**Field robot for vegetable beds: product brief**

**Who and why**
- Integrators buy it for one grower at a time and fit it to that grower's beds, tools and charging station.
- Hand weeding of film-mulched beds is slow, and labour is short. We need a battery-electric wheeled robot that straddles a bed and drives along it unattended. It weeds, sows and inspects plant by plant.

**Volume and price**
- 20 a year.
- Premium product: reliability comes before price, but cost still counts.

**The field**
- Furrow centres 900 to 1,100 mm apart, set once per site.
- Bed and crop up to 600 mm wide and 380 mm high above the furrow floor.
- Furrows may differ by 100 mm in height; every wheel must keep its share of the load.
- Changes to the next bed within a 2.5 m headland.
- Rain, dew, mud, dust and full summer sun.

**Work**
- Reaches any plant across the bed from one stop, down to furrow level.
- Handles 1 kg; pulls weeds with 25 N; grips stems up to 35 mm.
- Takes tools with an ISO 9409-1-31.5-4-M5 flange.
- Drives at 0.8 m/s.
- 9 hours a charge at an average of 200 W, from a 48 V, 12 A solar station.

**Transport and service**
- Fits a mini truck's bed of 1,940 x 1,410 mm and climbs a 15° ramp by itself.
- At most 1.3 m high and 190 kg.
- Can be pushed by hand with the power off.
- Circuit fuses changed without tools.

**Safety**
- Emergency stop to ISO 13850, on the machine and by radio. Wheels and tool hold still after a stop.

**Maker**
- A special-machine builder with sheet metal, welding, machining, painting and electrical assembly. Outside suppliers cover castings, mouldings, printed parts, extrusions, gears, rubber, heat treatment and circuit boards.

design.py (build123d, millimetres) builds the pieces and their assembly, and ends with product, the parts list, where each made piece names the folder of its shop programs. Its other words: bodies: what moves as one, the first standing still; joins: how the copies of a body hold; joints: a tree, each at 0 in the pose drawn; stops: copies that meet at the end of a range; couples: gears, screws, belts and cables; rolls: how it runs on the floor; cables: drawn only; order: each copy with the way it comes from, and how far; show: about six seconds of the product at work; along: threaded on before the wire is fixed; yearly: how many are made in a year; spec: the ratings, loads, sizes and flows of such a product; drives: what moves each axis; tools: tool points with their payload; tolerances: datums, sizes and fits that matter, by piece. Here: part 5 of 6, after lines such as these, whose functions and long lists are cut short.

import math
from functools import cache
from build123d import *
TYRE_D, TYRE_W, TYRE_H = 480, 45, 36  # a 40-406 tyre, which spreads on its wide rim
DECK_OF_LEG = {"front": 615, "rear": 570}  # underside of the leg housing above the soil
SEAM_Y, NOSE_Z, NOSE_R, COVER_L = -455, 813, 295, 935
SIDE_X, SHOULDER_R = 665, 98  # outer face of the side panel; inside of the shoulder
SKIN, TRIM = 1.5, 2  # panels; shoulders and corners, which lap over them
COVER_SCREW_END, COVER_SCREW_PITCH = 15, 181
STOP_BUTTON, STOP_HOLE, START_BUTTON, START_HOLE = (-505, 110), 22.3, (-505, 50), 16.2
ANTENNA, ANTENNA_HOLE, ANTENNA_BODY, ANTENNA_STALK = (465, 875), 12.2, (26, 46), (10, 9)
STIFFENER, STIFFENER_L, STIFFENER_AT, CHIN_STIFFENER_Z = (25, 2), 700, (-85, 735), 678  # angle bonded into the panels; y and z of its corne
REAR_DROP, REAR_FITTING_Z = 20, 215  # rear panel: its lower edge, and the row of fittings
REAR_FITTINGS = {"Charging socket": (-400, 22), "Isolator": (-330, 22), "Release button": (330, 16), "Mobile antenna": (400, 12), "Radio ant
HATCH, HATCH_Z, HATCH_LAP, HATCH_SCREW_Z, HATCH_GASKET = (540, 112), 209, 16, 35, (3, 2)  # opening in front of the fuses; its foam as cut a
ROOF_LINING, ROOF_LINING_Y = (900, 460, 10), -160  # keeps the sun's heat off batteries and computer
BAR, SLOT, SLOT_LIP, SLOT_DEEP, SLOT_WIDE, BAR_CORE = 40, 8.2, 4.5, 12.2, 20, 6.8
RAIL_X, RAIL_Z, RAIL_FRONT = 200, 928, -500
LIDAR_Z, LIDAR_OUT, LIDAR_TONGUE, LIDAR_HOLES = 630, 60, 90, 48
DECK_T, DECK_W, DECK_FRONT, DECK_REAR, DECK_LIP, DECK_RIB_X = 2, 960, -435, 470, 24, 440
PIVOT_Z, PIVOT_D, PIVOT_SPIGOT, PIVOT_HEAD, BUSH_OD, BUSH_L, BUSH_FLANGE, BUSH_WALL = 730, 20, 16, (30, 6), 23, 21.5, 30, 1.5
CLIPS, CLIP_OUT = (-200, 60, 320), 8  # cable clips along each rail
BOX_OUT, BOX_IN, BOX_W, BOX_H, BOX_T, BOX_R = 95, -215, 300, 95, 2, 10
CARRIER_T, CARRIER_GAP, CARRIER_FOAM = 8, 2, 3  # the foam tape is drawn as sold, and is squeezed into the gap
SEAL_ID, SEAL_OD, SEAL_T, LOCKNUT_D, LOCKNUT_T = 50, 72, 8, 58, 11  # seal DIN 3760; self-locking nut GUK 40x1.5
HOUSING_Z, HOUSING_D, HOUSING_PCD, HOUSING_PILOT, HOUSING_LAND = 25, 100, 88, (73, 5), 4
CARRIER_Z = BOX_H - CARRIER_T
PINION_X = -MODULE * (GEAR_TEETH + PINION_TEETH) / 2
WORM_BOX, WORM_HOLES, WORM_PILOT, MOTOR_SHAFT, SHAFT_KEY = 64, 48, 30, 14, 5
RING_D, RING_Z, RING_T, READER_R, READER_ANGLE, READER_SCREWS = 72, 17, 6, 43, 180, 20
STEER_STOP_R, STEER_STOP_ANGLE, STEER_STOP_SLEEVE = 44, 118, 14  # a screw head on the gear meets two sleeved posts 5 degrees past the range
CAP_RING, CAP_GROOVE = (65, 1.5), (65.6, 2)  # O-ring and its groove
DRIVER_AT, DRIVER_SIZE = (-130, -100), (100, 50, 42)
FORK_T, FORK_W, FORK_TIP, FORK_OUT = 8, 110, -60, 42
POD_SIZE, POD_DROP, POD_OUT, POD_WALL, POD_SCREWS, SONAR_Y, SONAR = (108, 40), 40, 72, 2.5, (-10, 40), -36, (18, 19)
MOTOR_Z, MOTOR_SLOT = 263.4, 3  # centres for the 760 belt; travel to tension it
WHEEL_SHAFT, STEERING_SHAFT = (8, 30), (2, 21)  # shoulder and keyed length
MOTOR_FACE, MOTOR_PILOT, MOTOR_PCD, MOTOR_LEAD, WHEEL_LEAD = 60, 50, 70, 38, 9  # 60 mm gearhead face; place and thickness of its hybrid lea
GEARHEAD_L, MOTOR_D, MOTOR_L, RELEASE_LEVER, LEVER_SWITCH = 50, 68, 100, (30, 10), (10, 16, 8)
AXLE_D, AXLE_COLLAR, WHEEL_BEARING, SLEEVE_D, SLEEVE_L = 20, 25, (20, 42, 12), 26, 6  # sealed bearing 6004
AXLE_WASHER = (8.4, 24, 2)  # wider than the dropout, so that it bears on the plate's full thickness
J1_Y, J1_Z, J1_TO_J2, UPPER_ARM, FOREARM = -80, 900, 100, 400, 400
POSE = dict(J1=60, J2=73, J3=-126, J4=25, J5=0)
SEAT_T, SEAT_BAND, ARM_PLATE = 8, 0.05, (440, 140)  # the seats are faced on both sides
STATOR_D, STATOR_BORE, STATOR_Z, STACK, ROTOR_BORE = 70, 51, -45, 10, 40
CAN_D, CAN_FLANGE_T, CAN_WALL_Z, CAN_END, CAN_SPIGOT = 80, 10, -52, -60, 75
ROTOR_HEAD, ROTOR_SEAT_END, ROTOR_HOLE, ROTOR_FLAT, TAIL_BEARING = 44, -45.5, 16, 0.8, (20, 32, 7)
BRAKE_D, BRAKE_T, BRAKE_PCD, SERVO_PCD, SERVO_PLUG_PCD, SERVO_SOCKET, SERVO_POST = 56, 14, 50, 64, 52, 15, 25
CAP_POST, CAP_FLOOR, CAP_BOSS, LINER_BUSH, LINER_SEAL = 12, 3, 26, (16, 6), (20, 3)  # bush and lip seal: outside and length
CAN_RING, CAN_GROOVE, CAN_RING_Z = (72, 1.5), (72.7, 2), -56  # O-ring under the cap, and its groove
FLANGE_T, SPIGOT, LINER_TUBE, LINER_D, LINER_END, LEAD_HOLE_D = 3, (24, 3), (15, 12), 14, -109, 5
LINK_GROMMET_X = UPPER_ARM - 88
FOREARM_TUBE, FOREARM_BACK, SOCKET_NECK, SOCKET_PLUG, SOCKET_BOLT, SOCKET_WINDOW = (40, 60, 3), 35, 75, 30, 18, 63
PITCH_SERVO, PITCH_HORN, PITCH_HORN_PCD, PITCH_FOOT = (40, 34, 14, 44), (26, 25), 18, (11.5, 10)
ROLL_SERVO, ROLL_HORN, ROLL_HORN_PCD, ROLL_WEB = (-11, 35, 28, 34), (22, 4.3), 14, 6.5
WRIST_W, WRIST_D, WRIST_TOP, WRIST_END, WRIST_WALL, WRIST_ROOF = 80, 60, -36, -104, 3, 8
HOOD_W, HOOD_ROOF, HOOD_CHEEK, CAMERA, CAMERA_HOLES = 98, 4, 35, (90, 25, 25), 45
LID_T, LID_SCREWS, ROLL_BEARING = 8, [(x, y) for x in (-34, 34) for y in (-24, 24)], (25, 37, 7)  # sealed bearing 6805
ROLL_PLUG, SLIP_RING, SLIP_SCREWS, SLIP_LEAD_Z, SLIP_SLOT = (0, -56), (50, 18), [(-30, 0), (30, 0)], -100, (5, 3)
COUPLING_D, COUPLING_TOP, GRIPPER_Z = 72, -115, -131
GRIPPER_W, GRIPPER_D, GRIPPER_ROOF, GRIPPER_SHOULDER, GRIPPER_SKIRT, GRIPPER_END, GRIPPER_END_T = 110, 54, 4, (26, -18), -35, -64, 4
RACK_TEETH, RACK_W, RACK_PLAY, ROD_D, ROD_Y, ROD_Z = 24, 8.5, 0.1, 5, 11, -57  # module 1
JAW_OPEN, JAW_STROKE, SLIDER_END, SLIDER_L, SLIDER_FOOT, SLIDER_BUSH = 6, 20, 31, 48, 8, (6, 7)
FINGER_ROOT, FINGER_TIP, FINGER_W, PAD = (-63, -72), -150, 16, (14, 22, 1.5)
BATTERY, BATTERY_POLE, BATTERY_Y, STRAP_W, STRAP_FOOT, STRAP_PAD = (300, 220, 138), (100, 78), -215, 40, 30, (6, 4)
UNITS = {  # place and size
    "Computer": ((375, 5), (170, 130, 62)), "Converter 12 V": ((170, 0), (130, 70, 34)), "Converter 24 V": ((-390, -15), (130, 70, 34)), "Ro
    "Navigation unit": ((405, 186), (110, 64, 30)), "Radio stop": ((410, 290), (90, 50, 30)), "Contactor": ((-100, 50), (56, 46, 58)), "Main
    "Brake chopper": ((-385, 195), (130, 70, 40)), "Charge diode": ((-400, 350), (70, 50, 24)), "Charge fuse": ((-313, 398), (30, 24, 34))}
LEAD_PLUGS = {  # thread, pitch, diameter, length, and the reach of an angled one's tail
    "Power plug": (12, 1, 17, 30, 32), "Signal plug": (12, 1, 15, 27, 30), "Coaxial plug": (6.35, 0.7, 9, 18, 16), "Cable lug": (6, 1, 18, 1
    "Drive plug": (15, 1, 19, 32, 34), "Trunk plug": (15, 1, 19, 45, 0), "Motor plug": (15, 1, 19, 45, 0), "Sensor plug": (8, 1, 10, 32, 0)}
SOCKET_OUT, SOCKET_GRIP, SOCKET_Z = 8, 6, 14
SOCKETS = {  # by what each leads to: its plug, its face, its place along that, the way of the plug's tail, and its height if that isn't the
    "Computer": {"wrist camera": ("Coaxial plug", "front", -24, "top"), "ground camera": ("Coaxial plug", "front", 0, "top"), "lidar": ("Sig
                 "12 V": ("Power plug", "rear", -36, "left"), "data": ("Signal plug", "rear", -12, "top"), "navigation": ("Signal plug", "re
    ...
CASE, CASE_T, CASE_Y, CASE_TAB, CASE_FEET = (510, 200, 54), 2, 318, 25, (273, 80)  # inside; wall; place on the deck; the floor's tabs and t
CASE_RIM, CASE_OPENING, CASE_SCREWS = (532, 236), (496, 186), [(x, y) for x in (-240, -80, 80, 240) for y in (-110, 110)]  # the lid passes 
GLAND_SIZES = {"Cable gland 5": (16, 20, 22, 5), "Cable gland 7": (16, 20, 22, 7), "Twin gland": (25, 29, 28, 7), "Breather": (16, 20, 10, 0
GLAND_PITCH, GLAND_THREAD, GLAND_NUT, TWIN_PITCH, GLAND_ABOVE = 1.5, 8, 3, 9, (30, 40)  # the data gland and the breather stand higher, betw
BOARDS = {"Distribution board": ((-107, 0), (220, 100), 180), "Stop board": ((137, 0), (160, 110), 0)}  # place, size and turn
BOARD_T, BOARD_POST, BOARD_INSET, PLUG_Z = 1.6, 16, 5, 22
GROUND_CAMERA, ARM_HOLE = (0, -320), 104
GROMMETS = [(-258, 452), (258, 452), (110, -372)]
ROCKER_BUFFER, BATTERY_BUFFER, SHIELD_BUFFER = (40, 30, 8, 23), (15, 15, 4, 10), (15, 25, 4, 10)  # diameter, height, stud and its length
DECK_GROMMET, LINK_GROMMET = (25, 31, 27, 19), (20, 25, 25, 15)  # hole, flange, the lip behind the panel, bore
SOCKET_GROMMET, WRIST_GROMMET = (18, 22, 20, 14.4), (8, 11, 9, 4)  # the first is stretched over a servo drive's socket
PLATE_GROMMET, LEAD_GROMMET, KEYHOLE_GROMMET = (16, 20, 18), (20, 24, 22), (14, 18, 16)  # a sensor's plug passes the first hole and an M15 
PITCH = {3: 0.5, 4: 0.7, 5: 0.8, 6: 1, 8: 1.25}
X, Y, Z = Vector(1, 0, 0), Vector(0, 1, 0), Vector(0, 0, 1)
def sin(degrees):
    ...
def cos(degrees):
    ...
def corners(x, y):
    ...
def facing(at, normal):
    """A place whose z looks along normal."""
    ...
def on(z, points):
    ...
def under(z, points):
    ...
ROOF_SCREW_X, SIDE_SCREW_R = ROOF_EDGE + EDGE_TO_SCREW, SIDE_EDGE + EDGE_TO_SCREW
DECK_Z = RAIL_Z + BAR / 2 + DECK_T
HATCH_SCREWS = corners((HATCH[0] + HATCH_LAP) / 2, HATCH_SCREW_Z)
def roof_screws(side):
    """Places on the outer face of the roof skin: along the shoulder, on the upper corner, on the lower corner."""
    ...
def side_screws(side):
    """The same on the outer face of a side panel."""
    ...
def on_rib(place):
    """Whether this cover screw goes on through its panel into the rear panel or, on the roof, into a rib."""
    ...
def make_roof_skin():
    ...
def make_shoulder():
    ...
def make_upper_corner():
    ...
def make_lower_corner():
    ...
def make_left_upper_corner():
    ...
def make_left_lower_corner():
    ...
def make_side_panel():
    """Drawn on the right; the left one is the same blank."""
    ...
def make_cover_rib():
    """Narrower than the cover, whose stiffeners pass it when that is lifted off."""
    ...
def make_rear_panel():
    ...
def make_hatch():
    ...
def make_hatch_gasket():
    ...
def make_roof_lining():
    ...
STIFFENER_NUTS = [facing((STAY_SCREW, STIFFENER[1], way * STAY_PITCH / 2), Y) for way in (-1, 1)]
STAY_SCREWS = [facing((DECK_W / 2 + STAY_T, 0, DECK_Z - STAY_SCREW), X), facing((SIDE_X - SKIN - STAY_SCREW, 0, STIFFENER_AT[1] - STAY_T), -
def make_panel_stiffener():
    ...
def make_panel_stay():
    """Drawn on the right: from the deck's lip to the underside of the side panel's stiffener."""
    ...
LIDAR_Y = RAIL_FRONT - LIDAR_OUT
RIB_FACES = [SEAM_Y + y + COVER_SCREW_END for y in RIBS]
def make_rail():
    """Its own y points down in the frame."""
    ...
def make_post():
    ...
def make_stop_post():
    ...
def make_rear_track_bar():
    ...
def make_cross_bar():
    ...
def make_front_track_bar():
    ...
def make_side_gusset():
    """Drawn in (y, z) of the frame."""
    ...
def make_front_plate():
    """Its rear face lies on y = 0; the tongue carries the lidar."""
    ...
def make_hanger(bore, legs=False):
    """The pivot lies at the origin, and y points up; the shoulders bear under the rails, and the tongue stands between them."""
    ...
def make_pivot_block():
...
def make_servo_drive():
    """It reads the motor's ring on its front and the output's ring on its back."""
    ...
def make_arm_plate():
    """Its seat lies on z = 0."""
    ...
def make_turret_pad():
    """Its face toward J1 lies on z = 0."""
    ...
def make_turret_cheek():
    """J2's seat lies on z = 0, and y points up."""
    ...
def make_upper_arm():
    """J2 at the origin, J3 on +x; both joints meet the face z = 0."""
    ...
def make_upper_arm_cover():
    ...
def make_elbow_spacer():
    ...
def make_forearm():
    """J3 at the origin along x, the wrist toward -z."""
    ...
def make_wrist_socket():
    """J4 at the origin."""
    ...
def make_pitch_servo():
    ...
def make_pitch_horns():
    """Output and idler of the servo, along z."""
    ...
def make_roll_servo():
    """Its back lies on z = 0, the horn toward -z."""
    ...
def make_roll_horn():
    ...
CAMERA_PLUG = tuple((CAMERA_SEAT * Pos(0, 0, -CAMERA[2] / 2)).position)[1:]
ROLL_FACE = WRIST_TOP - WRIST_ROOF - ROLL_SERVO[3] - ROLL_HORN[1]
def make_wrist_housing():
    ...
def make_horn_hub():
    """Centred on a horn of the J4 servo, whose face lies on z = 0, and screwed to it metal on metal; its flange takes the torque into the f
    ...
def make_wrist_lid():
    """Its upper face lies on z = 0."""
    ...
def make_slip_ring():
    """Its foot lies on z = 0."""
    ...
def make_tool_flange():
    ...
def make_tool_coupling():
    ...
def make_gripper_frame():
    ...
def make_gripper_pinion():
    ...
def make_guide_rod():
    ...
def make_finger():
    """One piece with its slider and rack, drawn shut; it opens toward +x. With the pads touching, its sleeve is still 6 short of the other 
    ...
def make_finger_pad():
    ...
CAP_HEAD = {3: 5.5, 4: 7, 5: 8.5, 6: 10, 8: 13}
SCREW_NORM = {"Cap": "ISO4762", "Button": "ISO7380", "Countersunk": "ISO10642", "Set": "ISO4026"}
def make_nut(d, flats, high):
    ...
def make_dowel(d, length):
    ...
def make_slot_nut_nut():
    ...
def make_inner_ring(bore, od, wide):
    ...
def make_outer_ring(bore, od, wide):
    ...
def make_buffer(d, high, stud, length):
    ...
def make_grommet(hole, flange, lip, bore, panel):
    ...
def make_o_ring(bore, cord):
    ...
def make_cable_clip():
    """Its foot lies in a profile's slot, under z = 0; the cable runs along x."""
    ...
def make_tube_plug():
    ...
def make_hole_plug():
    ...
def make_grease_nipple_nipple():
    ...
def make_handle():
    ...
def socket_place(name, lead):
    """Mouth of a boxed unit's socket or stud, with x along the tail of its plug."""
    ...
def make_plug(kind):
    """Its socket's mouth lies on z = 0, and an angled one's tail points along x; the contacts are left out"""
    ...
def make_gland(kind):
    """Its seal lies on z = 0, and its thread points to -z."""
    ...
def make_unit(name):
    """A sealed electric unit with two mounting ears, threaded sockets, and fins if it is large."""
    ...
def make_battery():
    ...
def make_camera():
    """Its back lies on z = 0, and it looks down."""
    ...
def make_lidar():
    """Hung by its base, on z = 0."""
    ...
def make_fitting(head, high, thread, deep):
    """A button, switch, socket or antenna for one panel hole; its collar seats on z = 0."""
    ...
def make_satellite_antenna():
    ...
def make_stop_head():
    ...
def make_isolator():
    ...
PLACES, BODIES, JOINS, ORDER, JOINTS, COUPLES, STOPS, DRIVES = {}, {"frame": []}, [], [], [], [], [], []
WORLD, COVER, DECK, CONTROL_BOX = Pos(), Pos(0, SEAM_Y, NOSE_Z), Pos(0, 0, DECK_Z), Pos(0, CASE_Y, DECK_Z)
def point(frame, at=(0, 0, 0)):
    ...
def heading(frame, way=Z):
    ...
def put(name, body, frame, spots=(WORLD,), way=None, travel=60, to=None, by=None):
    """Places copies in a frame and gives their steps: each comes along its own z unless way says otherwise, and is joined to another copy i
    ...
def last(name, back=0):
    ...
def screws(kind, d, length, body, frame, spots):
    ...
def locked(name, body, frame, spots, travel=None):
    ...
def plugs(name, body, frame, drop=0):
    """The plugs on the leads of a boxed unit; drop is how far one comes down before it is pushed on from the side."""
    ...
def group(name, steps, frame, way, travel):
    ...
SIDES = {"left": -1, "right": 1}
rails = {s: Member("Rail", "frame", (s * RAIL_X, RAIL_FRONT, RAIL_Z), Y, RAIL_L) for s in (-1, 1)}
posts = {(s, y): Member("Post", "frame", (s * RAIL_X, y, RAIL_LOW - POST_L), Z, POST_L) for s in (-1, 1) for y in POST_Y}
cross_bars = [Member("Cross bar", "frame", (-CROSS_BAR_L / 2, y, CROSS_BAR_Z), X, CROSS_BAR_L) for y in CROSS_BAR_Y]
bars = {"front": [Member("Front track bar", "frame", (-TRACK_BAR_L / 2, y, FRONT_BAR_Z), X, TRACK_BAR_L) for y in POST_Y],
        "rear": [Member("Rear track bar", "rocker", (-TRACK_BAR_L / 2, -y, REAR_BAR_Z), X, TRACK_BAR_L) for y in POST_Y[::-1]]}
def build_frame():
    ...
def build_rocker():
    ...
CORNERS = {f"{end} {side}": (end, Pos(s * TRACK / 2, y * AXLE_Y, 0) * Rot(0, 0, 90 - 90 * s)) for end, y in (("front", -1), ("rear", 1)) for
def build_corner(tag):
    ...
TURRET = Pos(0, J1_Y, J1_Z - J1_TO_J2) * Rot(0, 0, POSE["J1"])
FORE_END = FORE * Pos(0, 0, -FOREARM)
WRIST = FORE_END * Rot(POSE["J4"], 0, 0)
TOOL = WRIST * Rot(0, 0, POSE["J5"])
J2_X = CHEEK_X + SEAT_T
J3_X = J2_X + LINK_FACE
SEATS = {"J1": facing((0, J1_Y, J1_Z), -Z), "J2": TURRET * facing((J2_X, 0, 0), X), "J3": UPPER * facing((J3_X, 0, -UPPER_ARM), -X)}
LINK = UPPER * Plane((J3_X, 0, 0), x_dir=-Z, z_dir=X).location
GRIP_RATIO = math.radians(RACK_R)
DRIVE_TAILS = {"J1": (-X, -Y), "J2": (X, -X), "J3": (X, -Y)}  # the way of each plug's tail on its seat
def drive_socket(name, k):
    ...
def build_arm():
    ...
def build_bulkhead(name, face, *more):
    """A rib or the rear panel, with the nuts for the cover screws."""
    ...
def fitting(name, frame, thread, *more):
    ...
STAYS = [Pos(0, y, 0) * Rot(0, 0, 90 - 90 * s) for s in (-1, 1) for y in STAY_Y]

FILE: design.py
def build_control_box():
    """Ends and rim are welded on tight all round. The lid is undone through the hatch, and comes out by it."""
    top = CASE[2] + CASE_T
    shell = put("Control box", "frame", CONTROL_BOX) + put("Board standoff", "frame", CONTROL_BOX, on(0, [p for name in BOARDS for p in board_posts(name)]), -Z, 20, "Control box-1", "press")
    shell += put("Box end", "frame", CONTROL_BOX, on(0, [(0, 0), (-CASE[0] - CASE_T, 0)]), to="Control box-1", by="weld")
    rim = put("Box rim", "frame", CONTROL_BOX, [Pos(0, 0, top)], to="Control box-1", by="weld") + put("Clinch nut M4", "frame", CONTROL_BOX, under(top, CASE_SCREWS), travel=5, to="Box rim-1", by="press")
    JOINS.extend([end, "Box rim-1", "weld"] for end in ("Box end-1", "Box end-2"))
    shell += group("box rim", rim, WORLD, Z, 30)
    for kind, spot in GLANDS:
        shell += put(kind, "frame", CONTROL_BOX, [spot], travel=12) + put(f"Gland nut M{GLAND_SIZES[kind][0]}", "frame", CONTROL_BOX * spot, under(-CASE_T, [(0, 0)]), travel=12)
    for name in BOARDS:
        shell += put(name, "frame", CONTROL_BOX, [Pos(0, 0, BOARD_POST) * board_place(name)]) + screws("Button", 3, 8, "frame", CONTROL_BOX, on(BOARD_POST + BOARD_T, board_posts(name)))
    seat = CONTROL_BOX * Pos(0, 0, top + CASE_T + HATCH_GASKET[1])
    lid = put("Box lid", "frame", seat) + put("Box gasket", "frame", seat, under(0, [(0, 0)]), travel=10, to="Box lid-1", by="glue")
    steps = group("control box", shell, WORLD, Z, 80) + screws("Cap", 4, 10, "frame", CONTROL_BOX, on(CASE_T, corners(*CASE_FEET)))
    return steps + group("box lid", lid, WORLD, Z, 20) + put("Thumb screw", "frame", seat, on(CASE_T, CASE_SCREWS), travel=15)


def build_deck():
    deck = put("Deck", "frame", DECK)
    deck += put("Clinch nut M4", "frame", DECK, under(-DECK_T, DECK_NUTS) + LIP_NUTS, travel=5, to="Deck-1", by="press")
    deck += put("Deck grommet", "frame", DECK, on(0, GROMMETS), travel=10)
    deck += put("Battery buffer", "frame", DECK, on(0, BATTERY_STOPS), travel=15)
    for stay in STAYS:
        deck += put("Panel stay", "frame", stay, way=X) + screws("Cap", 4, 10, "frame", stay, STAY_SCREWS[:1])
    for name, (at, size) in UNITS.items():
        deck += put(name, "frame", DECK, on(0, [at])) + screws("Cap", 4, 10, "frame", DECK, on(4, ears(at, size)))
    deck += build_control_box()
    deck += put("Depth camera", "frame", DECK, on(-DECK_T, [GROUND_CAMERA]), -Z) + screws("Button", 3, 6, "frame", DECK, on(0, shifted(GROUND_CAMERA, CAMERA_SCREWS)))
    steps = group("deck", deck, WORLD, Z, 100)
    for k, face in enumerate(RIB_FACES):
        steps += group(f"cover rib {k + 1}", build_bulkhead("Cover rib", face), WORLD, Z, 100)
    steps += screws("Button", 4, 8, "frame", DECK, on(SKIN, DECK_RIB_HOLES))
    for s, rail in rails.items():
        pack = DECK * Pos(s * RAIL_X, BATTERY_Y, 0)
        steps += rail.screws(DECK_T + SKIN, Z, [(s * RAIL_X, y, DECK_Z - DECK_T) for y in RAIL_HOLES[:2]]) + put("Battery", "frame", pack, travel=170)
        strap = put("Battery strap", "frame", pack) + put("Strap pad", "frame", pack, under(BATTERY[2] + STRAP_PAD[1], [(0, 0)]), to=last("Battery strap"), by="glue")
        steps += group(f"battery strap {len(PLACES['Battery'])}", strap, pack, Z, 170) + rail.screws(2 * DECK_T, Z, [(s * RAIL_X, y, DECK_Z - DECK_T) for y in RAIL_HOLES[2:]])
    for name, (at, _) in UNITS.items():
        steps += plugs(name, "frame", DECK * Pos(at), drop=90)
    for name, body in zip(SEATS, ("frame", "turret", "upper arm")):
        steps += put("Drive plug", body, SEATS[name], [drive_socket(name, k) for k in (0, 1)], travel=SOCKET_GRIP + 4)
    return steps


def build_cover():
    """Roof, sides, shoulders and corners are screwed together aside; twelve screws then hold the whole, which lifts off. Fuses and plugs are reached by the hatch."""
    tail, roof = SEAM_Y + COVER_L, COVER * Pos(0, 0, NOSE_R)
    rear = build_bulkhead("Rear panel", tail, *[facing((s * (SIDE_X - 2 * SKIN), -COVER_SCREW_END, SIDE_SCREW_R), -s * X) for s in (-1, 1)])
    opening = facing((0, tail, NOSE_Z + HATCH_Z), Y)
    rear += put("Clinch nut M4", "frame", opening, under(-SKIN, HATCH_SCREWS), travel=5, to="Rear panel-1", by="press")
    for name, (x, size) in REAR_FITTINGS.items():
        rear += fitting(name, facing((x, tail, NOSE_Z + REAR_FITTING_Z), Y), size)
    steps = group("rear panel", rear, WORLD, Y, 80) + put("Eye bolt", "frame", WORLD, [facing((s * RAIL_X, tail, RAIL_Z), Y) for s in (-1, 1)], travel=20)
    seat = opening * Pos(0, 0, HATCH_GASKET[1])
    hatch = put("Hatch", "frame", seat) + put("Hatch gasket", "frame", seat, under(0, [(0, 0)]), travel=10, to="Hatch-1", by="glue")
    nuts = lambda rows: [p * Pos(0, 0, -SKIN) * Rot(180, 0, 0) for row in rows for p in row if not on_rib(p)]
    heads = lambda s, last_ones: [p * Pos(0, 0, TRIM) for row in roof_screws(s) + side_screws(s) for p in row if on_rib(p) == last_ones]
    cover = put("Roof skin", "frame", COVER) + put("Clinch nut M4", "frame", COVER, nuts(roof_screws(-1) + roof_screws(1)), travel=5, to="Roof skin-1", by="press")
    cover += put("Panel stiffener", "frame", WORLD, [Plane((0, SEAM_Y - NOSE_R + SKIN, CHIN_STIFFENER_Z), x_dir=Y, z_dir=X).location], Y, to="Roof skin-1", by="glue")
    cover += put("Roof lining", "frame", WORLD, under(NOSE_Z + NOSE_R - SKIN, [(0, ROOF_LINING_Y)]), travel=20, to="Roof skin-1", by="glue")
    cover += fitting("Stop button", roof * Pos(STOP_BUTTON), 22, "Stop button head") + fitting("Start button", roof * Pos(START_BUTTON), 16)
    for s in (-1, 1):
        cover += fitting("Satellite antenna", roof * Pos(s * ANTENNA[0], ANTENNA[1]), 12)
    cover = group("roof", cover, WORLD, Z, 60)
    for side, s in SIDES.items():
        angle = Plane((s * (SIDE_X - SKIN), *STIFFENER_AT), x_dir=-s * X, z_dir=s * Y).location
        panel = put("Side panel", "frame", COVER, [Pos(min(s, 0) * (2 * SIDE_X - SKIN), 0, 0)])
        panel += put("Clinch nut M4", "frame", COVER, nuts(side_screws(s)), travel=5, to=last("Side panel"), by="press")
        panel += put("Panel stiffener", "frame", angle, way=X, to=last("Side panel"), by="glue") + put("Clinch nut M4", "frame", angle, STIFFENER_NUTS, travel=5, to=last("Panel stiffener"), by="press")
        cover += put("Shoulder", "frame", COVER, [Pos(0, COVER_L, 0) * Rot(0, 0, 180) if s < 0 else WORLD], s * X + Z, 120) + group(f"{side} side panel", panel, WORLD, -Z, 60)
        upper, lower = (f"{side.capitalize()} {half} corner" for half in ("upper", "lower"))
        corner = put(upper, "frame", COVER) + put(lower, "frame", COVER, way=-Z, to=last(upper), by="glue")
        cover += group(f"{side} corner", corner, WORLD, s * X - Y + Z, 300) + locked("Cover screw", "frame", COVER, heads(s, False))
    steps += group("cover", cover, WORLD, Z, 520) + locked("Cover screw", "frame", COVER, heads(-1, True) + heads(1, True))
    steps += screws("Cap", 4, 10, "frame", WORLD, [stay * STAY_SCREWS[1] for stay in STAYS])
    return steps + group("hatch", hatch, WORLD, Y, 30) + put("Thumb screw", "frame", seat, on(SKIN, HATCH_SCREWS), travel=15)


main = build_frame() + build_rocker() + [step for tag in CORNERS for step in build_corner(tag)] + build_arm() + build_deck() + build_cover()
ORDER += main


def copies(name, shape):
    return [spot * shape for spot in PLACES[name]]


# Cables
# Each is drawn taut, with its cores in one sheath; it is cut longer by the travel of the joints that it crosses, and by the lift of the cover. The screw plugs in the boards' headers are left out

CABLES, BEND = [], 3.15
RED, BLACK, PALE = "red rubber", "black rubber", "light grey rubber"


def via(body, frame, *points):
    return [(body, (frame * Pos(p)).position) for p in points]


def cable(d, finish, *legs):
    """A cable along straight runs, with every corner rounded."""
    nodes, through = [node for leg in legs for node in leg], []
    ways = [(b[1] - a[1]).normalized() for a, b in zip(nodes, nodes[1:])]
    for (body, at), come, go in zip(nodes, ways[:1] + ways, ways + ways[-1:]):
        cut = BEND * d * math.tan(math.radians(come.get_angle(go)) / 2)
        through += [[body, point(Pos(p)), heading(WORLD, way)] for p, way in ([(at - come * cut, come), (at + go * cut, go)] if cut > 0.01 else [(at, go)])]
    CABLES.append({"d": d, "finish": finish, "through": through})


def deck(*points):
    return via("frame", DECK, *points)


def from_plug(body, frame, kind, out):
    """From the end of the plug on this socket, straight on."""
    _, _, d, long, tail = LEAD_PLUGS[kind]
    start, way = (Vector(tail, 0, long - SOCKET_GRIP - d / 2), X) if tail else (Z * (long - SOCKET_GRIP), Z)
    return via(body, frame, start, start + way * out)


def socket(name, lead, out=25):
    """The same for a unit on the deck."""
    return from_plug("frame", DECK * Pos(UNITS[name][0]) * socket_place(name, lead), SOCKETS[name][lead][0], out)


def header(board, name, out, aside=0):
    """From a header straight through its gland, to so far outside the control box."""
    wall = gland_place(board, name)
    return via("frame", CONTROL_BOX * wall, (0, aside * TWIN_PITCH / 2, -(wall.position - header_place(board, name).position).length), (0, aside * TWIN_PITCH / 2, out))


def outlet(name, out=45, aside=0):
    return header("Distribution board", name, out, aside)


def stop_plug(name, out=39):
    return header("Stop board", name, out)


def rising(run, z):
    """A run that then turns straight up, to this height over the deck."""
    body, end = run[-1]
    return run + [(body, Vector(end.X, end.Y, DECK_Z + z))]


def rear_fitting(name, deep, to, aside=0):
    """From the back of a fitting in the rear panel, forward."""
    return deck(*[(REAR_FITTINGS[name][0] + aside, y, NOSE_Z + REAR_FITTING_Z - DECK_Z) for y in (SEAM_Y + COVER_L - deep, to)])


def wire_power():
    high = BATTERY_POLE[1]
    pole = lambda side, sign, to, aside=0, up=0: deck(*[(side * RAIL_X - sign * BATTERY_POLE[0] + aside, y, high + up) for y in (BATTERY_Y + BATTERY[1] / 2 + 12, to)])
    cable(7, RED, pole(-1, 1, -70), socket("Main fuse", "left", 20)[::-1])
    cable(7, RED, pole(1, 1, -65), deck((70, -22, 42)), socket("Main fuse", "right", 33)[::-1])
    cable(7, RED, socket("Main fuse", "isolator", 15), deck((-300, 140, high)), rear_fitting("Isolator", 46, 390, -4.5)[::-1])
    cable(7, RED, rear_fitting("Isolator", 46, 400, 4.5), deck((-275, 165, 100)), rising(outlet("battery", 51, 1), 100)[::-1])
    cable(7, BLACK, pole(-1, -1, -80, up=6), deck((-100, -10, 102), (300, -10, 102)), pole(1, -1, -65)[::-1])
    cable(7, BLACK, pole(-1, -1, -75, 5, -3), deck((-56, 0, high), (-56, 80, high), (-72, 115, 70)), outlet("battery", 42, -1)[::-1])
    cable(7, BLACK, rear_fitting("Charging socket", 30, 398.5, -3), socket("Charge diode", "socket", 8)[::-1])
    cable(5, RED, socket("Charge diode", "fuse", 24), deck((-372, 345, 62), (-352, 398, 17), (-328, 398, 17)))
    cable(5, RED, deck((-313, 386, 24), (-313, 366, 24), (-312, 290, 60), (-310, 110, 60)), socket("Main fuse", "diode", 15)[::-1])
    cable(5, BLACK, socket("Charge diode", "battery", 40), deck((-412, 60, 86), (-330, -35, 86)), pole(-1, -1, -35, -5, -3)[::-1])
    for stud, aside in (("motor bus", 1), ("battery", -1)):
        cable(7, RED, socket("Contactor", stud, 35), outlet("contactor", 42, aside)[::-1])
    cable(7, BLACK, socket("Converter 24 V", "board", 23), deck((-390, 150, 69), (-345, 290, 50)), outlet("24 V", 62)[::-1])
    cable(7, BLACK, socket("Brake chopper", "board", 23), outlet("chopper", 73)[::-1])
    cable(5, BLACK, socket("Converter 12 V", "48 V", 94), deck((-10, 105, 58), (-17, 135, 58)), outlet("12 V", 39)[::-1])
    cable(5, BLACK, socket("Converter 12 V", "stop board", 30), deck((120, 105, 76)), rising(stop_plug("supply"), 76)[::-1])
    cable(5, BLACK, socket("Converter 12 V", "computer"), socket("Computer", "12 V")[::-1])
    cable(5, BLACK, stop_plug("navigation", 48), socket("Navigation unit", "12 V", 34)[::-1])
    cable(5, BLACK, stop_plug("router", 45), socket("Router", "12 V", 20)[::-1])

def wire_signals():
    roof, (x, y), lidar, camera = NOSE_Z + NOSE_R - DECK_Z, GROMMETS[2], LIDAR_Z - 17 - DECK_Z, -DECK_T - CAMERA[2] / 2
    on_board = lambda board, name, out: via("frame", CONTROL_BOX * header_place(board, name), (0, 0, 0), (0, 0, out))
    cable(7, BLACK, on_board("Distribution board", "link", 0)[:1], on_board("Stop board", "link", 0)[:1])
    cable(5, PALE, socket("Computer", "data", 28), deck((372, 140, 72), (320, 160, 42)), via("frame", CONTROL_BOX * DATA_GLAND, (0, 0, 56), (0, 0, -85)), on_board("Distribution board", "data", 27)[::-1])
    cable(5, PALE, socket("Computer", "navigation", 28), socket("Navigation unit", "data", 28)[::-1])
    cable(5, PALE, socket("Computer", "router", 45), socket("Router", "data", 45)[::-1])
    cable(5, BLACK, rising(stop_plug("coil"), 62), deck((82, 5.5, 62)), socket("Contactor", "coil", 18)[::-1])
    for name, (button_x, button_y), deep, window, bay in (("button", STOP_BUTTON, 42, 122, 50), ("start", START_BUTTON, 30, 107, 65)):
        turn = -30 + button_x + 20 * (name == "button")
        cable(5, BLACK, rising(stop_plug(name), 100), deck((window, bay, 100), (0, bay, 125), (turn, bay, 125)),
              deck((turn, SEAM_Y + button_y + 90, 60), (button_x, SEAM_Y + button_y, 60), (button_x, SEAM_Y + button_y, roof - deep)))
    cable(5, BLACK, stop_plug("charger", 38), deck((40, 458, 45), (-355, 458, 45), (-365, 420, 65)), rear_fitting("Charging socket", 30, 425, 5)[::-1])
    cable(5, BLACK, stop_plug("radio", 38), deck((220, 458, 45), (300, 458, 45), (330, 400, 62)), socket("Radio stop", "board", 18)[::-1])
    cable(5, BLACK, rising(outlet("release", 39), 125), deck((300, 177, 125), (330, 390, 78)), rear_fitting("Release button", 30, 425)[::-1])
    cable(3, BLACK, socket("Router", "antenna", 48), rear_fitting("Mobile antenna", 16, 445)[::-1])
    cable(3, BLACK, socket("Radio stop", "antenna", 108), deck((-455, 330, 138)), rear_fitting("Radio antenna", 16, 440)[::-1])
    for side, s in SIDES.items():
        top = s * ANTENNA[0], SEAM_Y + ANTENNA[1]
        cable(3, BLACK, socket("Navigation unit", side, 95), deck((*top, 125), (*top, roof - 16)))
    under_nose = lambda dx, dy, aside: deck((x + dx, y + dy, -25), (x + dx, LIDAR_Y + aside, -25), (x + dx, LIDAR_Y + aside, lidar), (32.5, LIDAR_Y + aside, lidar))
    cable(5, PALE, socket("Computer", "lidar", 20), deck((399, y - 2, 22), (x + 4, y - 2, 22)), under_nose(4, -2, -8))
    cable(5, BLACK, rising(stop_plug("lidar"), 95), deck((300, 150, 95), (320, 80, 95), (387, -90, 95), (387, y - 2, 30), (x - 4, y - 2, 30)), under_nose(-4, -2, 8))
    cable(3, PALE, socket("Computer", "ground camera", 20), deck((375, y + 5, 26), (x, y + 5, 26), (x, y + 5, -22), (80, GROUND_CAMERA[1], camera), (CAMERA[0] / 2, GROUND_CAMERA[1], camera)))


def wire_corner(tag):
    end, ground = CORNERS[tag]
    base, leg, carrier, fork, s = ground * Pos(0, 0, DECK_OF_LEG[end]), ground * Pos(0, 0, TYRE_D / 2), f"{tag} carrier", f"{tag} leg", heading(ground, X)[0]
    seat, leads, inside = base * under(CARRIER_Z, [DRIVER_AT])[0], SOCKETS["Corner controller"], lambda *points: via(carrier, base, *points)
    plug = lambda lead, out: from_plug(carrier, seat * socket_place("Corner controller", lead), leads[lead][0], out)
    rise = lambda lead, z: plug(lead, 0)[:1] + inside((*CABLE_HOLES[lead], CARRIER_Z - leads[lead][4]), (*CABLE_HOLES[lead], z))
    aside = 4 if end == "rear" else -4
    x, y, lane = s * GROMMETS[1][0], GROMMETS[1][1] + aside, 49 + aside
    clip, rail = s * (RAIL_X + BAR / 2 + CLIP_OUT), RAIL_Z - DECK_Z
    drop = [(x, y, -50), (s * 470, 410, -60)] if end == "rear" else [(x, y, -28), (clip, y - 80, rail), (clip, CLIPS[0] - 40, rail), (s * 490, -410, -60)]
    cable(7, BLACK, outlet(tag, lane), deck((s * 200, CASE_Y + CASE[1] / 2 + CASE_T + lane, PLUG_Z), (x, y, 24), *drop), rise("trunk", BOX_H + 80)[::-1])
    lead = MOTOR_X - GEARHEAD_L
    cable(WHEEL_LEAD, BLACK, rise("wheel", BOX_H + 32), inside((-3, 0, BOX_H + 32)), via(fork, leg, (-3, 0, MOTOR_Z + 36), (-3, MOTOR_LEAD, MOTOR_Z), (lead, MOTOR_LEAD, MOTOR_Z)))
    cable(2.5, PALE, via(fork, leg, (MOTOR_X - MOTOR_L - 4, RELEASE_LEVER[1] / 2 + 1.5 + LEVER_SWITCH[0], MOTOR_Z + 12), (MOTOR_X - MOTOR_L - 4, MOTOR_LEAD, MOTOR_Z + 4), (lead - 22, MOTOR_LEAD, MOTOR_Z + 4)))
    cable(4, PALE, rise("sensor", BOX_H + 16), inside((-20, -22, BOX_H + 16), (5, 0, BOX_H + 16)), via(fork, leg, (5, 0, pod_z(end) - 3), (22, SONAR_Y, pod_z(end)), (SONAR_BACK, SONAR_Y, pod_z(end))))
    motor = Vector(PINION_X - 14, WORM_BOX / 2 + 79, (CARRIER_Z + HOUSING_Z + 2) / 2)
    cable(6, BLACK, plug("steering", 197), inside((motor.X, 131, motor.Z), motor))
    cable(3, PALE, plug("encoder", 29), inside((-READER_R - 2, -50, HOUSING_Z - 3), (-READER_R - 2, -19, HOUSING_Z - 3)))


def wire_arm():
    chain = dict(J1=("frame", "turret", 45, 0), J2=("turret", "upper arm", 42, POSE["J2"]), J3=("upper arm", "forearm", J3_X, -54))  # with the way in which the camera's lead lies beside the trunk
    loop, entry = SOCKET_END - 62, LINER_END - 36

    def at_drive(name, k, out):
        return from_plug(chain[name][0], SEATS[name] * drive_socket(name, k), "Drive plug", out)

    def bore(name, aside, start, early=0):
        fixed, moves, end, angle = chain[name]
        at = aside * cos(angle), aside * sin(angle)
        return via(fixed, SEATS[name], (*at, start)) + via(moves, SEATS[name], (*at, end - early))

    def onward(name, k):
        x, y = SERVO_PLUGS[k]
        return at_drive(name, k, 23) + via(chain[name][0], SEATS[name], (x + DRIVE_TAILS[name][k].X * (LEAD_PLUGS["Drive plug"][4] + 23), y, loop)) + bore(name, -1.8, loop)

    fore, wrist = lambda *points: via("forearm", FORE_END, *points), lambda *points: via("wrist", WRIST, *points)
    turret, link = lambda *points: via("turret", TURRET, *points), lambda *points: via("upper arm", LINK, *points)
    foot, side, end, exit_x = PITCH_SERVO[3], WRIST_W / 2 + 10, ROLL_SERVO[1], LINK_GROMMET_X
    cable(7, BLACK, rising(outlet("arm", 64), 79), at_drive("J1", 1, 175)[::-1])
    cable(7, BLACK, onward("J1", 0), turret((-35, 72, 45)), at_drive("J2", 0, 25)[::-1])
    cable(7, BLACK, onward("J2", 1), link((50, -1.8, 20), (110, -3, 7.5), (exit_x, 2, 7.5), (exit_x, 2, 60)), at_drive("J3", 1, 30)[::-1])
    cable(5, BLACK, onward("J3", 0), fore((-3.5, 0, SOCKET_NECK + 50), (-3.5, 0, foot)))
    cable(3, PALE, socket("Computer", "wrist camera", 65), bore("J1", 3.6, entry, -3), turret((J2_X + entry, 1, 52)), bore("J2", 3.6, entry), link((200, 4, 20), (exit_x, -4, 20), (exit_x, -4, -entry)),
          bore("J3", 3, entry), fore((2, -3, SOCKET_WINDOW), (side + 6, -3, SOCKET_WINDOW), (side + 6, -12, 25)), wrist((side + 12, -25, -25), (side + 12, *CAMERA_PLUG), (CAMERA[0] / 2, *CAMERA_PLUG)))
    cable(4, PALE, fore((3, 3, foot), (3, 3, SOCKET_WINDOW), (side, 3, SOCKET_WINDOW), (side, 14, 20)), wrist((side, 14, -20), (side + 5, *ROLL_PLUG), (end, *ROLL_PLUG)))
    cable(4, PALE, wrist((21, 6, ROLL_FACE + ROLL_HORN[1]), (21, 6, WRIST_END + SLIP_RING[1])))
    lead = ROLL_BEARING[0] / 2 - 1.4
    cable(2.5, PALE, via("gripper", TOOL, (0, lead, WRIST_END + SLIP_RING[1]), (0, lead, SLIP_LEAD_Z + 6), (0, 0, SLIP_LEAD_Z - 12), (0, 0, GRIPPER_Z - GRIPPER_ROOF)))
    for name, (fixed, *_) in chain.items():
        cable(3.5, BLACK, via(fixed, SEATS[name], (*LEAD_HOLE, STATOR_Z - 4.5), (*LEAD_HOLE, BOARD_Z)))
        cable(2, RED, via(fixed, SEATS[name], (0, -23, CAN_END - BRAKE_T), (0, -23, BOARD_Z)))


wire_power()
wire_signals()
wire_arm()
for tag in CORNERS:
    wire_corner(tag)


def reach(out, height, **more):
    """Joint values that hold the tool upright with its tips so far out from J1 and so high above the soil."""
    drop = J1_Z - J1_TO_J2 - height + GRIPPER_Z + FINGER_TIP
    bend = math.degrees(math.acos(math.hypot(out, drop) / (UPPER_ARM + FOREARM)))
    shoulder = bend - math.degrees(math.atan2(out, drop))
    return {"J2": round(shoulder - POSE["J2"]), "J3": round(-2 * bend - POSE["J3"]), "J4": round(2 * bend - shoulder - POSE["J4"]), **more}


def steer(angle):
    return {f"{tag} steering": angle for tag in CORNERS}


def made(folder, material, finish, **more):
    return {"folder": folder, "material": material, "finish": finish, **more}


def bought(what, material, finish, grams, **more):
    return {"bought": what, "material": material, "finish": finish, "grams": grams, **more}


def thread(d, start, length, male=False, pitch=None):
    return {"male": male, "d": d, "pitch": pitch or PITCH[d], "from": list(start), "to": list(Vector(start) + Z * length)}


def tapped(places, d, depth):
    return [{"male": False, "d": d, "pitch": PITCH[d], "from": point(p), "to": point(p, (0, 0, -depth))} for p in places]


def stud(d, length):
    return [thread(d, (0, 0, -length), length, True)]


def standoff_threads(d, length, male):
    return [*stud(d, male), *tapped([Pos(0, 0, length)], d, min(2.4 * d, length - 2))]


def socket_thread(kind, place):
    d, pitch = LEAD_PLUGS[kind][:2]
    return {"male": True, "d": d, "pitch": pitch, "from": point(place, (0, 0, -SOCKET_OUT)), "to": point(place)}


def boxed(name, what, material, finish, grams):
    return {name: bought(what, material, finish, grams, threads=[socket_thread(kind, socket_place(name, lead)) for lead, (kind, *_) in SOCKETS[name].items()])}


def lead_plug(kind, what, grams):
    d, pitch = LEAD_PLUGS[kind][:2]
    return {kind: bought(what, "brass", "nickel", grams, threads=[thread(d, (0, 0, -SOCKET_GRIP), SOCKET_GRIP + 1, False, pitch)])}


def gland(kind, what, grams):
    return {kind: bought(what, "brass", "nickel", grams, threads=[thread(GLAND_SIZES[kind][0], (0, 0, -GLAND_THREAD), GLAND_THREAD, True, GLAND_PITCH)])}


def faced(face, register, *points):
    """Faces that set a joint's air gaps, each from the face that the piece seats on."""
    return {"general": "ISO 2768-mK", "datums": [list(face), list(register)], "features": [{"at": list(at), "place": SEAT_BAND} for at in points]}


def seats(face, fit, *points):
    """Bearing seats in line: the face that the piece stands on, and a point on each seat. A bore is drawn tight, so JS7 on it is the bearing's N7."""
    return {"general": "ISO 2768-mK", "datums": [list(face), list(points[0])], "features": [{"at": list(at), "size": fit, "position": 0.04, "ra": 0.8} for at in points]}


def screw_entry(kind, d, length, finish):
    return {"bought": f"{SCREW_NORM[kind]} M{d}x{length}", "finish": finish}


SHEET, PLATE, PROFILE = "aluminium 5052-H32", "aluminium 6061-T6", "aluminium 6063-T6"
BLUE, NAVY, GREY, WHITE = "#3f6aa5 paint", "#27365e paint", "#9c9e9d paint", "#d6d6d4 paint"
BARE, STAINLESS = "aluminium", "stainless steel"
WHEEL_MOTOR = "flat brushless motor with planetary gearhead, 48 V 200 W, 40 to 1, 22 N m, output bearing 1.5 kN, with Hall sensors, encoder, 1 N m spring brake with hand release and its monitoring switch, hybrid lead, IP65"
STEERING_MOTOR = "brushless motor with right-angle gearhead, 48 V 60 W, 80 to 1, 12 N m, with Hall sensors, IP65"
STEERING_ENCODER = "magnetic encoder ring and reader 72, bore 50, absolute 18 bit, IP67"
REDUCER = "strain wave reducer, hollow unit 20, 100 to 1, 40 N m, bore 21"
JOINT_MOTOR = "frameless torque motor 70 x 10, bore 40, 48 V, 0.75 N m, Hall sensors"
JOINT_BRAKE = "spring-applied hollow-shaft brake 0.8 N m, 48 V 6 W, bore 20, 56 x 14, with back plate and sliding hub"
PITCH_DRIVE = "bus servo 24 V, 273 to 1, 5 N m, 10 N m peak, absolute encoder, with idler, IP67"
ROLL_DRIVE = "bus servo 24 V, 350 to 1, 2 N m, 4 N m peak, absolute encoder, IP67"
TOOL_CONTACTS = "through-bore slip ring, bore 25, 4 ways, 24 V 2 A, IP65"
GRIP_DRIVE = "bus servo 24 V, 270 to 1, 1.5 N m, 3 N m peak, absolute encoder, IP67"
STOP_SWITCH = "emergency stop button 22 mm, low 30 mm head, twist release, 2 NC, IP65"
OPEN, SHUT = round((JAW_STROKE - JAW_OPEN) / GRIP_RATIO) - 1, 1 - round(JAW_OPEN / GRIP_RATIO)

if __name__ == "__main__":
    assembly = Compound(children=[
        *copies("Roof skin", make_roof_skin()),  # Roof skin
        *copies("Side panel", make_side_panel()),  # Side panel
        *copies("Rear panel", make_rear_panel()),  # Rear panel
        *copies("Hatch", make_hatch()),  # Hatch
        *copies("Leg housing", make_leg_housing()),  # Leg housing
        *copies("Housing cover", make_housing_cover()),  # Housing cover
        *copies("Shoulder", make_shoulder()),  # Shoulder
        *copies("Leaf guard", make_leaf_guard()),  # Leaf guard
        *copies("Right upper corner", make_upper_corner()),  # Right upper corner
        *copies("Right lower corner", make_lower_corner()),  # Right lower corner
        *copies("Left upper corner", make_left_upper_corner()),  # Left upper corner
        *copies("Left lower corner", make_left_lower_corner()),  # Left lower corner
        *copies("Cover rib", make_cover_rib()),  # Cover rib
        *copies("Deck", make_deck()),  # Deck
        *copies("Battery strap", make_battery_strap()),  # Battery strap
        *copies("Front plate", make_front_plate()),  # Front plate
        *copies("Side gusset", make_side_gusset()),  # Side gusset
        *copies("Panel stay", make_panel_stay()),  # Panel stay
        *copies("Belt flange", make_belt_flange()),  # Belt flange
        *copies("Strap pad", make_strap_pad()),  # Strap pad
        *copies("Hatch gasket", make_hatch_gasket()),  # Hatch gasket
        *copies("Roof lining", make_roof_lining()),  # Roof lining
        *copies("Rail", make_rail()),  # Rail
        *copies("Post", make_post()),  # Post
        *copies("Cross bar", make_cross_bar()),  # Cross bar
        *copies("Stop post", make_stop_post()),  # Stop post
        *copies("Front track bar", make_front_track_bar()),  # Front track bar
        *copies("Rear track bar", make_rear_track_bar()),  # Rear track bar
        *copies("Panel stiffener", make_panel_stiffener()),  # Panel stiffener
        *copies("Front hanger", make_hanger(PIVOT_SPIGOT)),  # Front hanger
        *copies("Rear hanger", make_hanger(PIVOT_D, legs=True)),  # Rear hanger
        *copies("Motor plate", make_motor_plate()),  # Motor plate
        *copies("Jack block", make_jack_block()),  # Jack block
        *copies("Shear plate", make_shear_plate()),  # Shear plate
        *copies("Pressure plate", make_pressure_plate()),  # Pressure plate
        *copies("Pivot block", make_pivot_block()),  # Pivot block
        *copies("Clamp bar", make_clamp_bar()),  # Clamp bar
        *copies("Bearing housing", make_bearing_housing()),  # Bearing housing
        *copies("Fork crown", make_fork_crown()),  # Fork crown
        *copies("Wheel pulley", make_wheel_pulley()),  # Wheel pulley
        *copies("Pivot pin", make_pivot_pin()),  # Pivot pin
        *copies("Pivot sleeve", make_pivot_sleeve()),  # Pivot sleeve
        *copies("Carrier plate", make_carrier_plate()),  # Carrier plate
        *copies("Kingpin", make_kingpin()),  # Kingpin
        *copies("Steering gear", make_steering_gear()),  # Steering gear
        *copies("Steering pinion", make_steering_pinion()),  # Steering pinion
        *copies("Kingpin cap", make_kingpin_cap()),  # Kingpin cap
        *copies("Front inner fork plate", make_inner_fork_plate("front")),  # Front inner fork plate
        *copies("Front outer fork plate", make_outer_fork_plate("front")),  # Front outer fork plate
        *copies("Front leg hood", make_leg_hood("front")),  # Front leg hood
        *copies("Front outer shield", make_outer_shield("front")),  # Front outer shield
        *copies("Front inner shield", make_inner_shield("front")),  # Front inner shield
        *copies("Rear inner fork plate", make_inner_fork_plate("rear")),  # Rear inner fork plate
        *copies("Rear outer fork plate", make_outer_fork_plate("rear")),  # Rear outer fork plate
        *copies("Rear leg hood", make_leg_hood("rear")),  # Rear leg hood
        *copies("Rear outer shield", make_outer_shield("rear")),  # Rear outer shield
        *copies("Rear inner shield", make_inner_shield("rear")),  # Rear inner shield
        *copies("Sensor pod", make_sensor_pod()),  # Sensor pod
        *copies("Motor cowl", make_motor_cowl()),  # Motor cowl
        *copies("Cowl cheek", make_cowl_cheek()),  # Cowl cheek
        *copies("Belt guard", make_belt_guard()),  # Belt guard
        *copies("Belt lid", make_belt_lid()),  # Belt lid
        *copies("Hub", make_hub()),  # Hub
        *copies("Axle", make_axle()),  # Axle
        *copies("Axle sleeve", make_axle_sleeve()),  # Axle sleeve
        *copies("Arm plate", make_arm_plate()),  # Arm plate
        *copies("Turret pad", make_turret_pad()),  # Turret pad
        *copies("Turret cheek", make_turret_cheek()),  # Turret cheek
        *copies("Motor housing", make_motor_housing()),  # Motor housing
        *copies("Rotor shaft", make_rotor_shaft()),  # Rotor shaft
        *copies("Output flange", make_output_flange()),  # Output flange
        *copies("Elbow spacer", make_elbow_spacer()),  # Elbow spacer
        *copies("Tool flange", make_tool_flange()),  # Tool flange
        *copies("Horn hub", make_horn_hub()),  # Horn hub
        *copies("Bore liner", make_bore_liner()),  # Bore liner
        *copies("Upper arm", make_upper_arm()),  # Upper arm
        *copies("Upper arm cover", make_upper_arm_cover()),  # Upper arm cover
        *copies("Forearm", make_forearm()),  # Forearm
        *copies("Wrist lid", make_wrist_lid()),  # Wrist lid
        *copies("Tool coupling", make_tool_coupling()),  # Tool coupling
        *copies("Joint cap", make_joint_cap()),  # Joint cap
        *copies("Wrist socket", make_wrist_socket()),  # Wrist socket
        *copies("Wrist housing", make_wrist_housing()),  # Wrist housing
        *copies("Finger", make_finger()),  # Finger
        *copies("Gripper frame", make_gripper_frame()),  # Gripper frame
        *copies("Gripper pinion", make_gripper_pinion()),  # Gripper pinion
        *copies("Guide rod", make_guide_rod()),  # Guide rod
        *copies("Finger pad", make_finger_pad()),  # Finger pad
        *copies("Distribution board", make_distribution_board()),  # Distribution board
        *copies("Stop board", make_stop_board()),  # Stop board
        *copies("Control box", make_control_box()),  # Control box
        *copies("Box end", make_box_end()),  # Box end
        *copies("Box rim", make_box_rim()),  # Box rim
        *copies("Box lid", make_box_lid()),  # Box lid
        *copies("Box gasket", make_box_gasket()),  # Box gasket
        *copies("Tyre", make_tyre()),  # Tyre
        *copies("Rim", make_rim()),  # Rim
        *copies("Outer spoke", make_spoke(0)),  # Outer spoke
        *copies("Inner spoke", make_spoke(1)),  # Inner spoke
        *copies("Timing belt", make_belt()),  # Timing belt
        *copies("Motor pulley", make_motor_pulley()),  # Motor pulley
        *copies("Wheel gearmotor", make_wheel_motor()),  # Wheel gearmotor
        *copies("Wheel gearmotor shaft", make_keyed_shaft(*WHEEL_SHAFT)),  # Wheel gearmotor shaft
        *copies("Brake release lever", make_release_lever()),  # Brake release lever
        *copies("Lever switch", make_lever_switch()),  # Lever switch
        *copies("Steering gearmotor", make_steering_motor()),  # Steering gearmotor
        *copies("Steering gearmotor shaft", make_keyed_shaft(*STEERING_SHAFT)),  # Steering gearmotor shaft
        *copies("Kingpin bearing cup", make_taper_cup()),  # Kingpin bearing cup
        *copies("Kingpin bearing cone", make_taper_cone()),  # Kingpin bearing cone
        *copies("Kingpin locknut", make_locknut()),  # Kingpin locknut
        *copies("Kingpin seal", make_kingpin_seal()),  # Kingpin seal
        *copies("V-ring", make_v_ring()),  # V-ring
        *copies("Seam cord", make_seam_cord()),  # Seam cord
        *copies("Grease nipple", make_grease_nipple_nipple()),  # Grease nipple
        *copies("Track handle", make_handle()),  # Track handle
        *copies("Gear key", make_key()),  # Gear key
        *copies("Steering encoder ring", make_tube(SEAL_ID + 0.05, RING_D, RING_Z, RING_Z + RING_T)),  # Steering encoder ring
        *copies("Steering encoder reader", make_encoder_reader()),  # Steering encoder reader
        *copies("Battery buffer", make_buffer(*BATTERY_BUFFER)),  # Battery buffer
        *copies("Shield buffer", make_buffer(*SHIELD_BUFFER)),  # Shield buffer
        *copies("Rocker buffer", make_buffer(*ROCKER_BUFFER)),  # Rocker buffer
        *copies("Stop sleeve", make_tube(CAP_HEAD[6] + 0.04, STEER_STOP_SLEEVE, 0, 6)),  # Stop sleeve
        *copies("Cap O-ring", make_o_ring(*CAP_RING)),  # Cap O-ring
        *copies("Joint O-ring", make_o_ring(*CAN_RING)),  # Joint O-ring
        *copies("Liner seal", make_liner_seal()),  # Liner seal
        *copies("Liner bush", make_tube(LINER_D + 0.04, LINER_BUSH[0], LINER_SEAL_Z, CAP_END + CAP_FLOOR)),  # Liner bush
        *copies("Slider bush", make_tube(ROD_D + 0.05, SLIDER_BUSH[0], -SLIDER_BUSH[1], 0)),  # Slider bush
        *copies("Carrier seal", make_carrier_seal()),  # Carrier seal
        *copies("Cable clip", make_cable_clip()),  # Cable clip
        *copies("Washer M5", make_tube(5.3, 10, 0, 1)),  # Washer M5
        *copies("Washer M8", make_tube(8.4, 16, 0, 1.6)),  # Washer M8
        *copies("Pivot bush", make_bush()),  # Pivot bush
        *copies("Pivot washer", make_tube(8.4, 30, 0, 2)),  # Pivot washer
        *copies("Axle washer", make_tube(*AXLE_WASHER[:2], 0, AXLE_WASHER[2])),  # Axle washer
        *copies("Pulley washer", make_tube(5.3, 20, 0, 1.5)),  # Pulley washer
        *copies("Wheel bearing inner ring", make_inner_ring(*WHEEL_BEARING)),  # Wheel bearing inner ring
        *copies("Wheel bearing outer ring", make_outer_ring(*WHEEL_BEARING)),  # Wheel bearing outer ring
        *copies("Tail bearing inner ring", make_inner_ring(*TAIL_BEARING)),  # Tail bearing inner ring
        *copies("Tail bearing outer ring", make_outer_ring(*TAIL_BEARING)),  # Tail bearing outer ring
        *copies("Roll bearing inner ring", make_inner_ring(*ROLL_BEARING)),  # Roll bearing inner ring
        *copies("Roll bearing outer ring", make_outer_ring(*ROLL_BEARING)),  # Roll bearing outer ring
        *copies("Corner controller", make_unit("Corner controller")),  # Corner controller
        *copies("Side sensor", make_dowel(*SONAR)),  # Side sensor
        *copies("Strain wave housing", make_reducer_housing()),  # Strain wave housing
        *copies("Strain wave output", make_reducer_output()),  # Strain wave output
        *copies("Strain wave input", make_reducer_input()),  # Strain wave input
        *copies("Motor stator", make_stator()),  # Motor stator
        *copies("Motor rotor", make_tube(ROTOR_BORE, STATOR_BORE - 1.2, STATOR_Z, STATOR_Z + STACK)),  # Motor rotor
        *copies("Brake", make_brake()),  # Brake
        *copies("Brake disc", make_brake_disc()),  # Brake disc
        *copies("Motor encoder ring", make_motor_ring()),  # Motor encoder ring
        *copies("Output encoder ring", make_output_ring()),  # Output encoder ring
        *copies("Servo drive", make_servo_drive()),  # Servo drive
        *copies("Pitch servo", make_pitch_servo()),  # Pitch servo
        *copies("Pitch servo horns", make_pitch_horns()),  # Pitch servo horns

        *copies("Roll servo", make_roll_servo()),  # Roll servo
        *copies("Roll servo horn", make_roll_horn()),  # Roll servo horn
        *copies("Gripper servo", make_roll_servo()),  # Gripper servo
        *copies("Gripper servo horn", make_roll_horn()),  # Gripper servo horn
        *copies("Slip ring", make_slip_ring()),  # Slip ring
        *copies("Slip ring rotor", make_tube(ROLL_BEARING[0] + 0.05, 34, 0.5, SLIP_RING[1])),  # Slip ring rotor
        *copies("Depth camera", make_camera()),  # Depth camera
        *copies("Lidar", make_lidar()),  # Lidar
        *copies("Battery", make_battery()),  # Battery
        *copies("Computer", make_unit("Computer")),  # Computer
        *copies("Converter 24 V", make_unit("Converter 24 V")),  # Converter 24 V
        *copies("Converter 12 V", make_unit("Converter 12 V")),  # Converter 12 V
        *copies("Navigation unit", make_unit("Navigation unit")),  # Navigation unit
        *copies("Router", make_unit("Router")),  # Router
        *copies("Contactor", make_unit("Contactor")),  # Contactor
        *copies("Main fuse", make_unit("Main fuse")),  # Main fuse
        *copies("Brake chopper", make_unit("Brake chopper")),  # Brake chopper
        *copies("Charge diode", make_unit("Charge diode")),  # Charge diode
        *copies("Charge fuse", make_unit("Charge fuse")),  # Charge fuse
        *copies("Radio stop", make_unit("Radio stop")),  # Radio stop
        *copies("Power plug", make_plug("Power plug")),  # Power plug
        *copies("Signal plug", make_plug("Signal plug")),  # Signal plug
        *copies("Coaxial plug", make_plug("Coaxial plug")),  # Coaxial plug
        *copies("Cable lug", make_plug("Cable lug")),  # Cable lug
        *copies("Drive plug", make_plug("Drive plug")),  # Drive plug
        *copies("Trunk plug", make_plug("Trunk plug")),  # Trunk plug
        *copies("Motor plug", make_plug("Motor plug")),  # Motor plug
        *copies("Sensor plug", make_plug("Sensor plug")),  # Sensor plug
        *copies("Cable gland 5", make_gland("Cable gland 5")),  # Cable gland 5
        *copies("Cable gland 7", make_gland("Cable gland 7")),  # Cable gland 7
        *copies("Twin gland", make_gland("Twin gland")),  # Twin gland
        *copies("Breather", make_gland("Breather")),  # Breather
        *copies("Gland nut M16", make_nut(*GLAND_SIZES["Breather"][:2], GLAND_NUT)),  # Gland nut M16
        *copies("Gland nut M25", make_nut(*GLAND_SIZES["Twin gland"][:2], GLAND_NUT)),  # Gland nut M25
        *copies("Stop button", make_fitting(28, 4, 22, 42)),  # Stop button
        *copies("Stop button head", make_stop_head()),  # Stop button head
        *copies("Start button", make_fitting(21, 2, 16, 30)),  # Start button
        *copies("Satellite antenna", make_satellite_antenna()),  # Satellite antenna
        *copies("Isolator", make_isolator()),  # Isolator
        *copies("Charging socket", make_fitting(34, 14, 22, 30)),  # Charging socket
        *copies("Release button", make_fitting(21, 2, 16, 30)),  # Release button
        *copies("Mobile antenna", make_fitting(46, 15, 12, 16)),  # Mobile antenna
        *copies("Radio antenna", make_fitting(46, 15, 12, 16)),  # Radio antenna
        *copies("Panel nut M12", make_nut(12, 15, 2.5)),  # Panel nut M12
        *copies("Panel nut M16", make_nut(16, 19, 2.5)),  # Panel nut M16
        *copies("Panel nut M22", make_nut(22, 26, 2.5)),  # Panel nut M22
        *copies("Deck grommet", make_grommet(*DECK_GROMMET, DECK_T)),  # Deck grommet
        *copies("Link grommet", make_grommet(*LINK_GROMMET, SKIN)),  # Link grommet
        *copies("Split grommet 9", make_grommet(*LEAD_GROMMET, WHEEL_LEAD + 0.1, CARRIER_T)),  # Split grommet 9
        *copies("Split grommet 7", make_grommet(*LEAD_GROMMET, 7.1, CARRIER_T)),  # Split grommet 7
        *copies("Split grommet 4", make_grommet(*PLATE_GROMMET, 4.1, FORK_T)),  # Split grommet 4
        *copies("Keyhole grommet", make_grommet(*KEYHOLE_GROMMET, WHEEL_LEAD + 0.1, FORK_T)),  # Keyhole grommet
        *copies("Socket grommet", make_grommet(*SOCKET_GROMMET, CAP_FLOOR)),  # Socket grommet
        *copies("Wrist grommet", make_grommet(*WRIST_GROMMET, WRIST_WALL)),  # Wrist grommet
        *copies("Hole plug", make_hole_plug()),  # Hole plug
        *copies("Tube plug", make_tube_plug()),  # Tube plug
        *copies("Slot nut", make_slot_nut_nut()),  # Slot nut
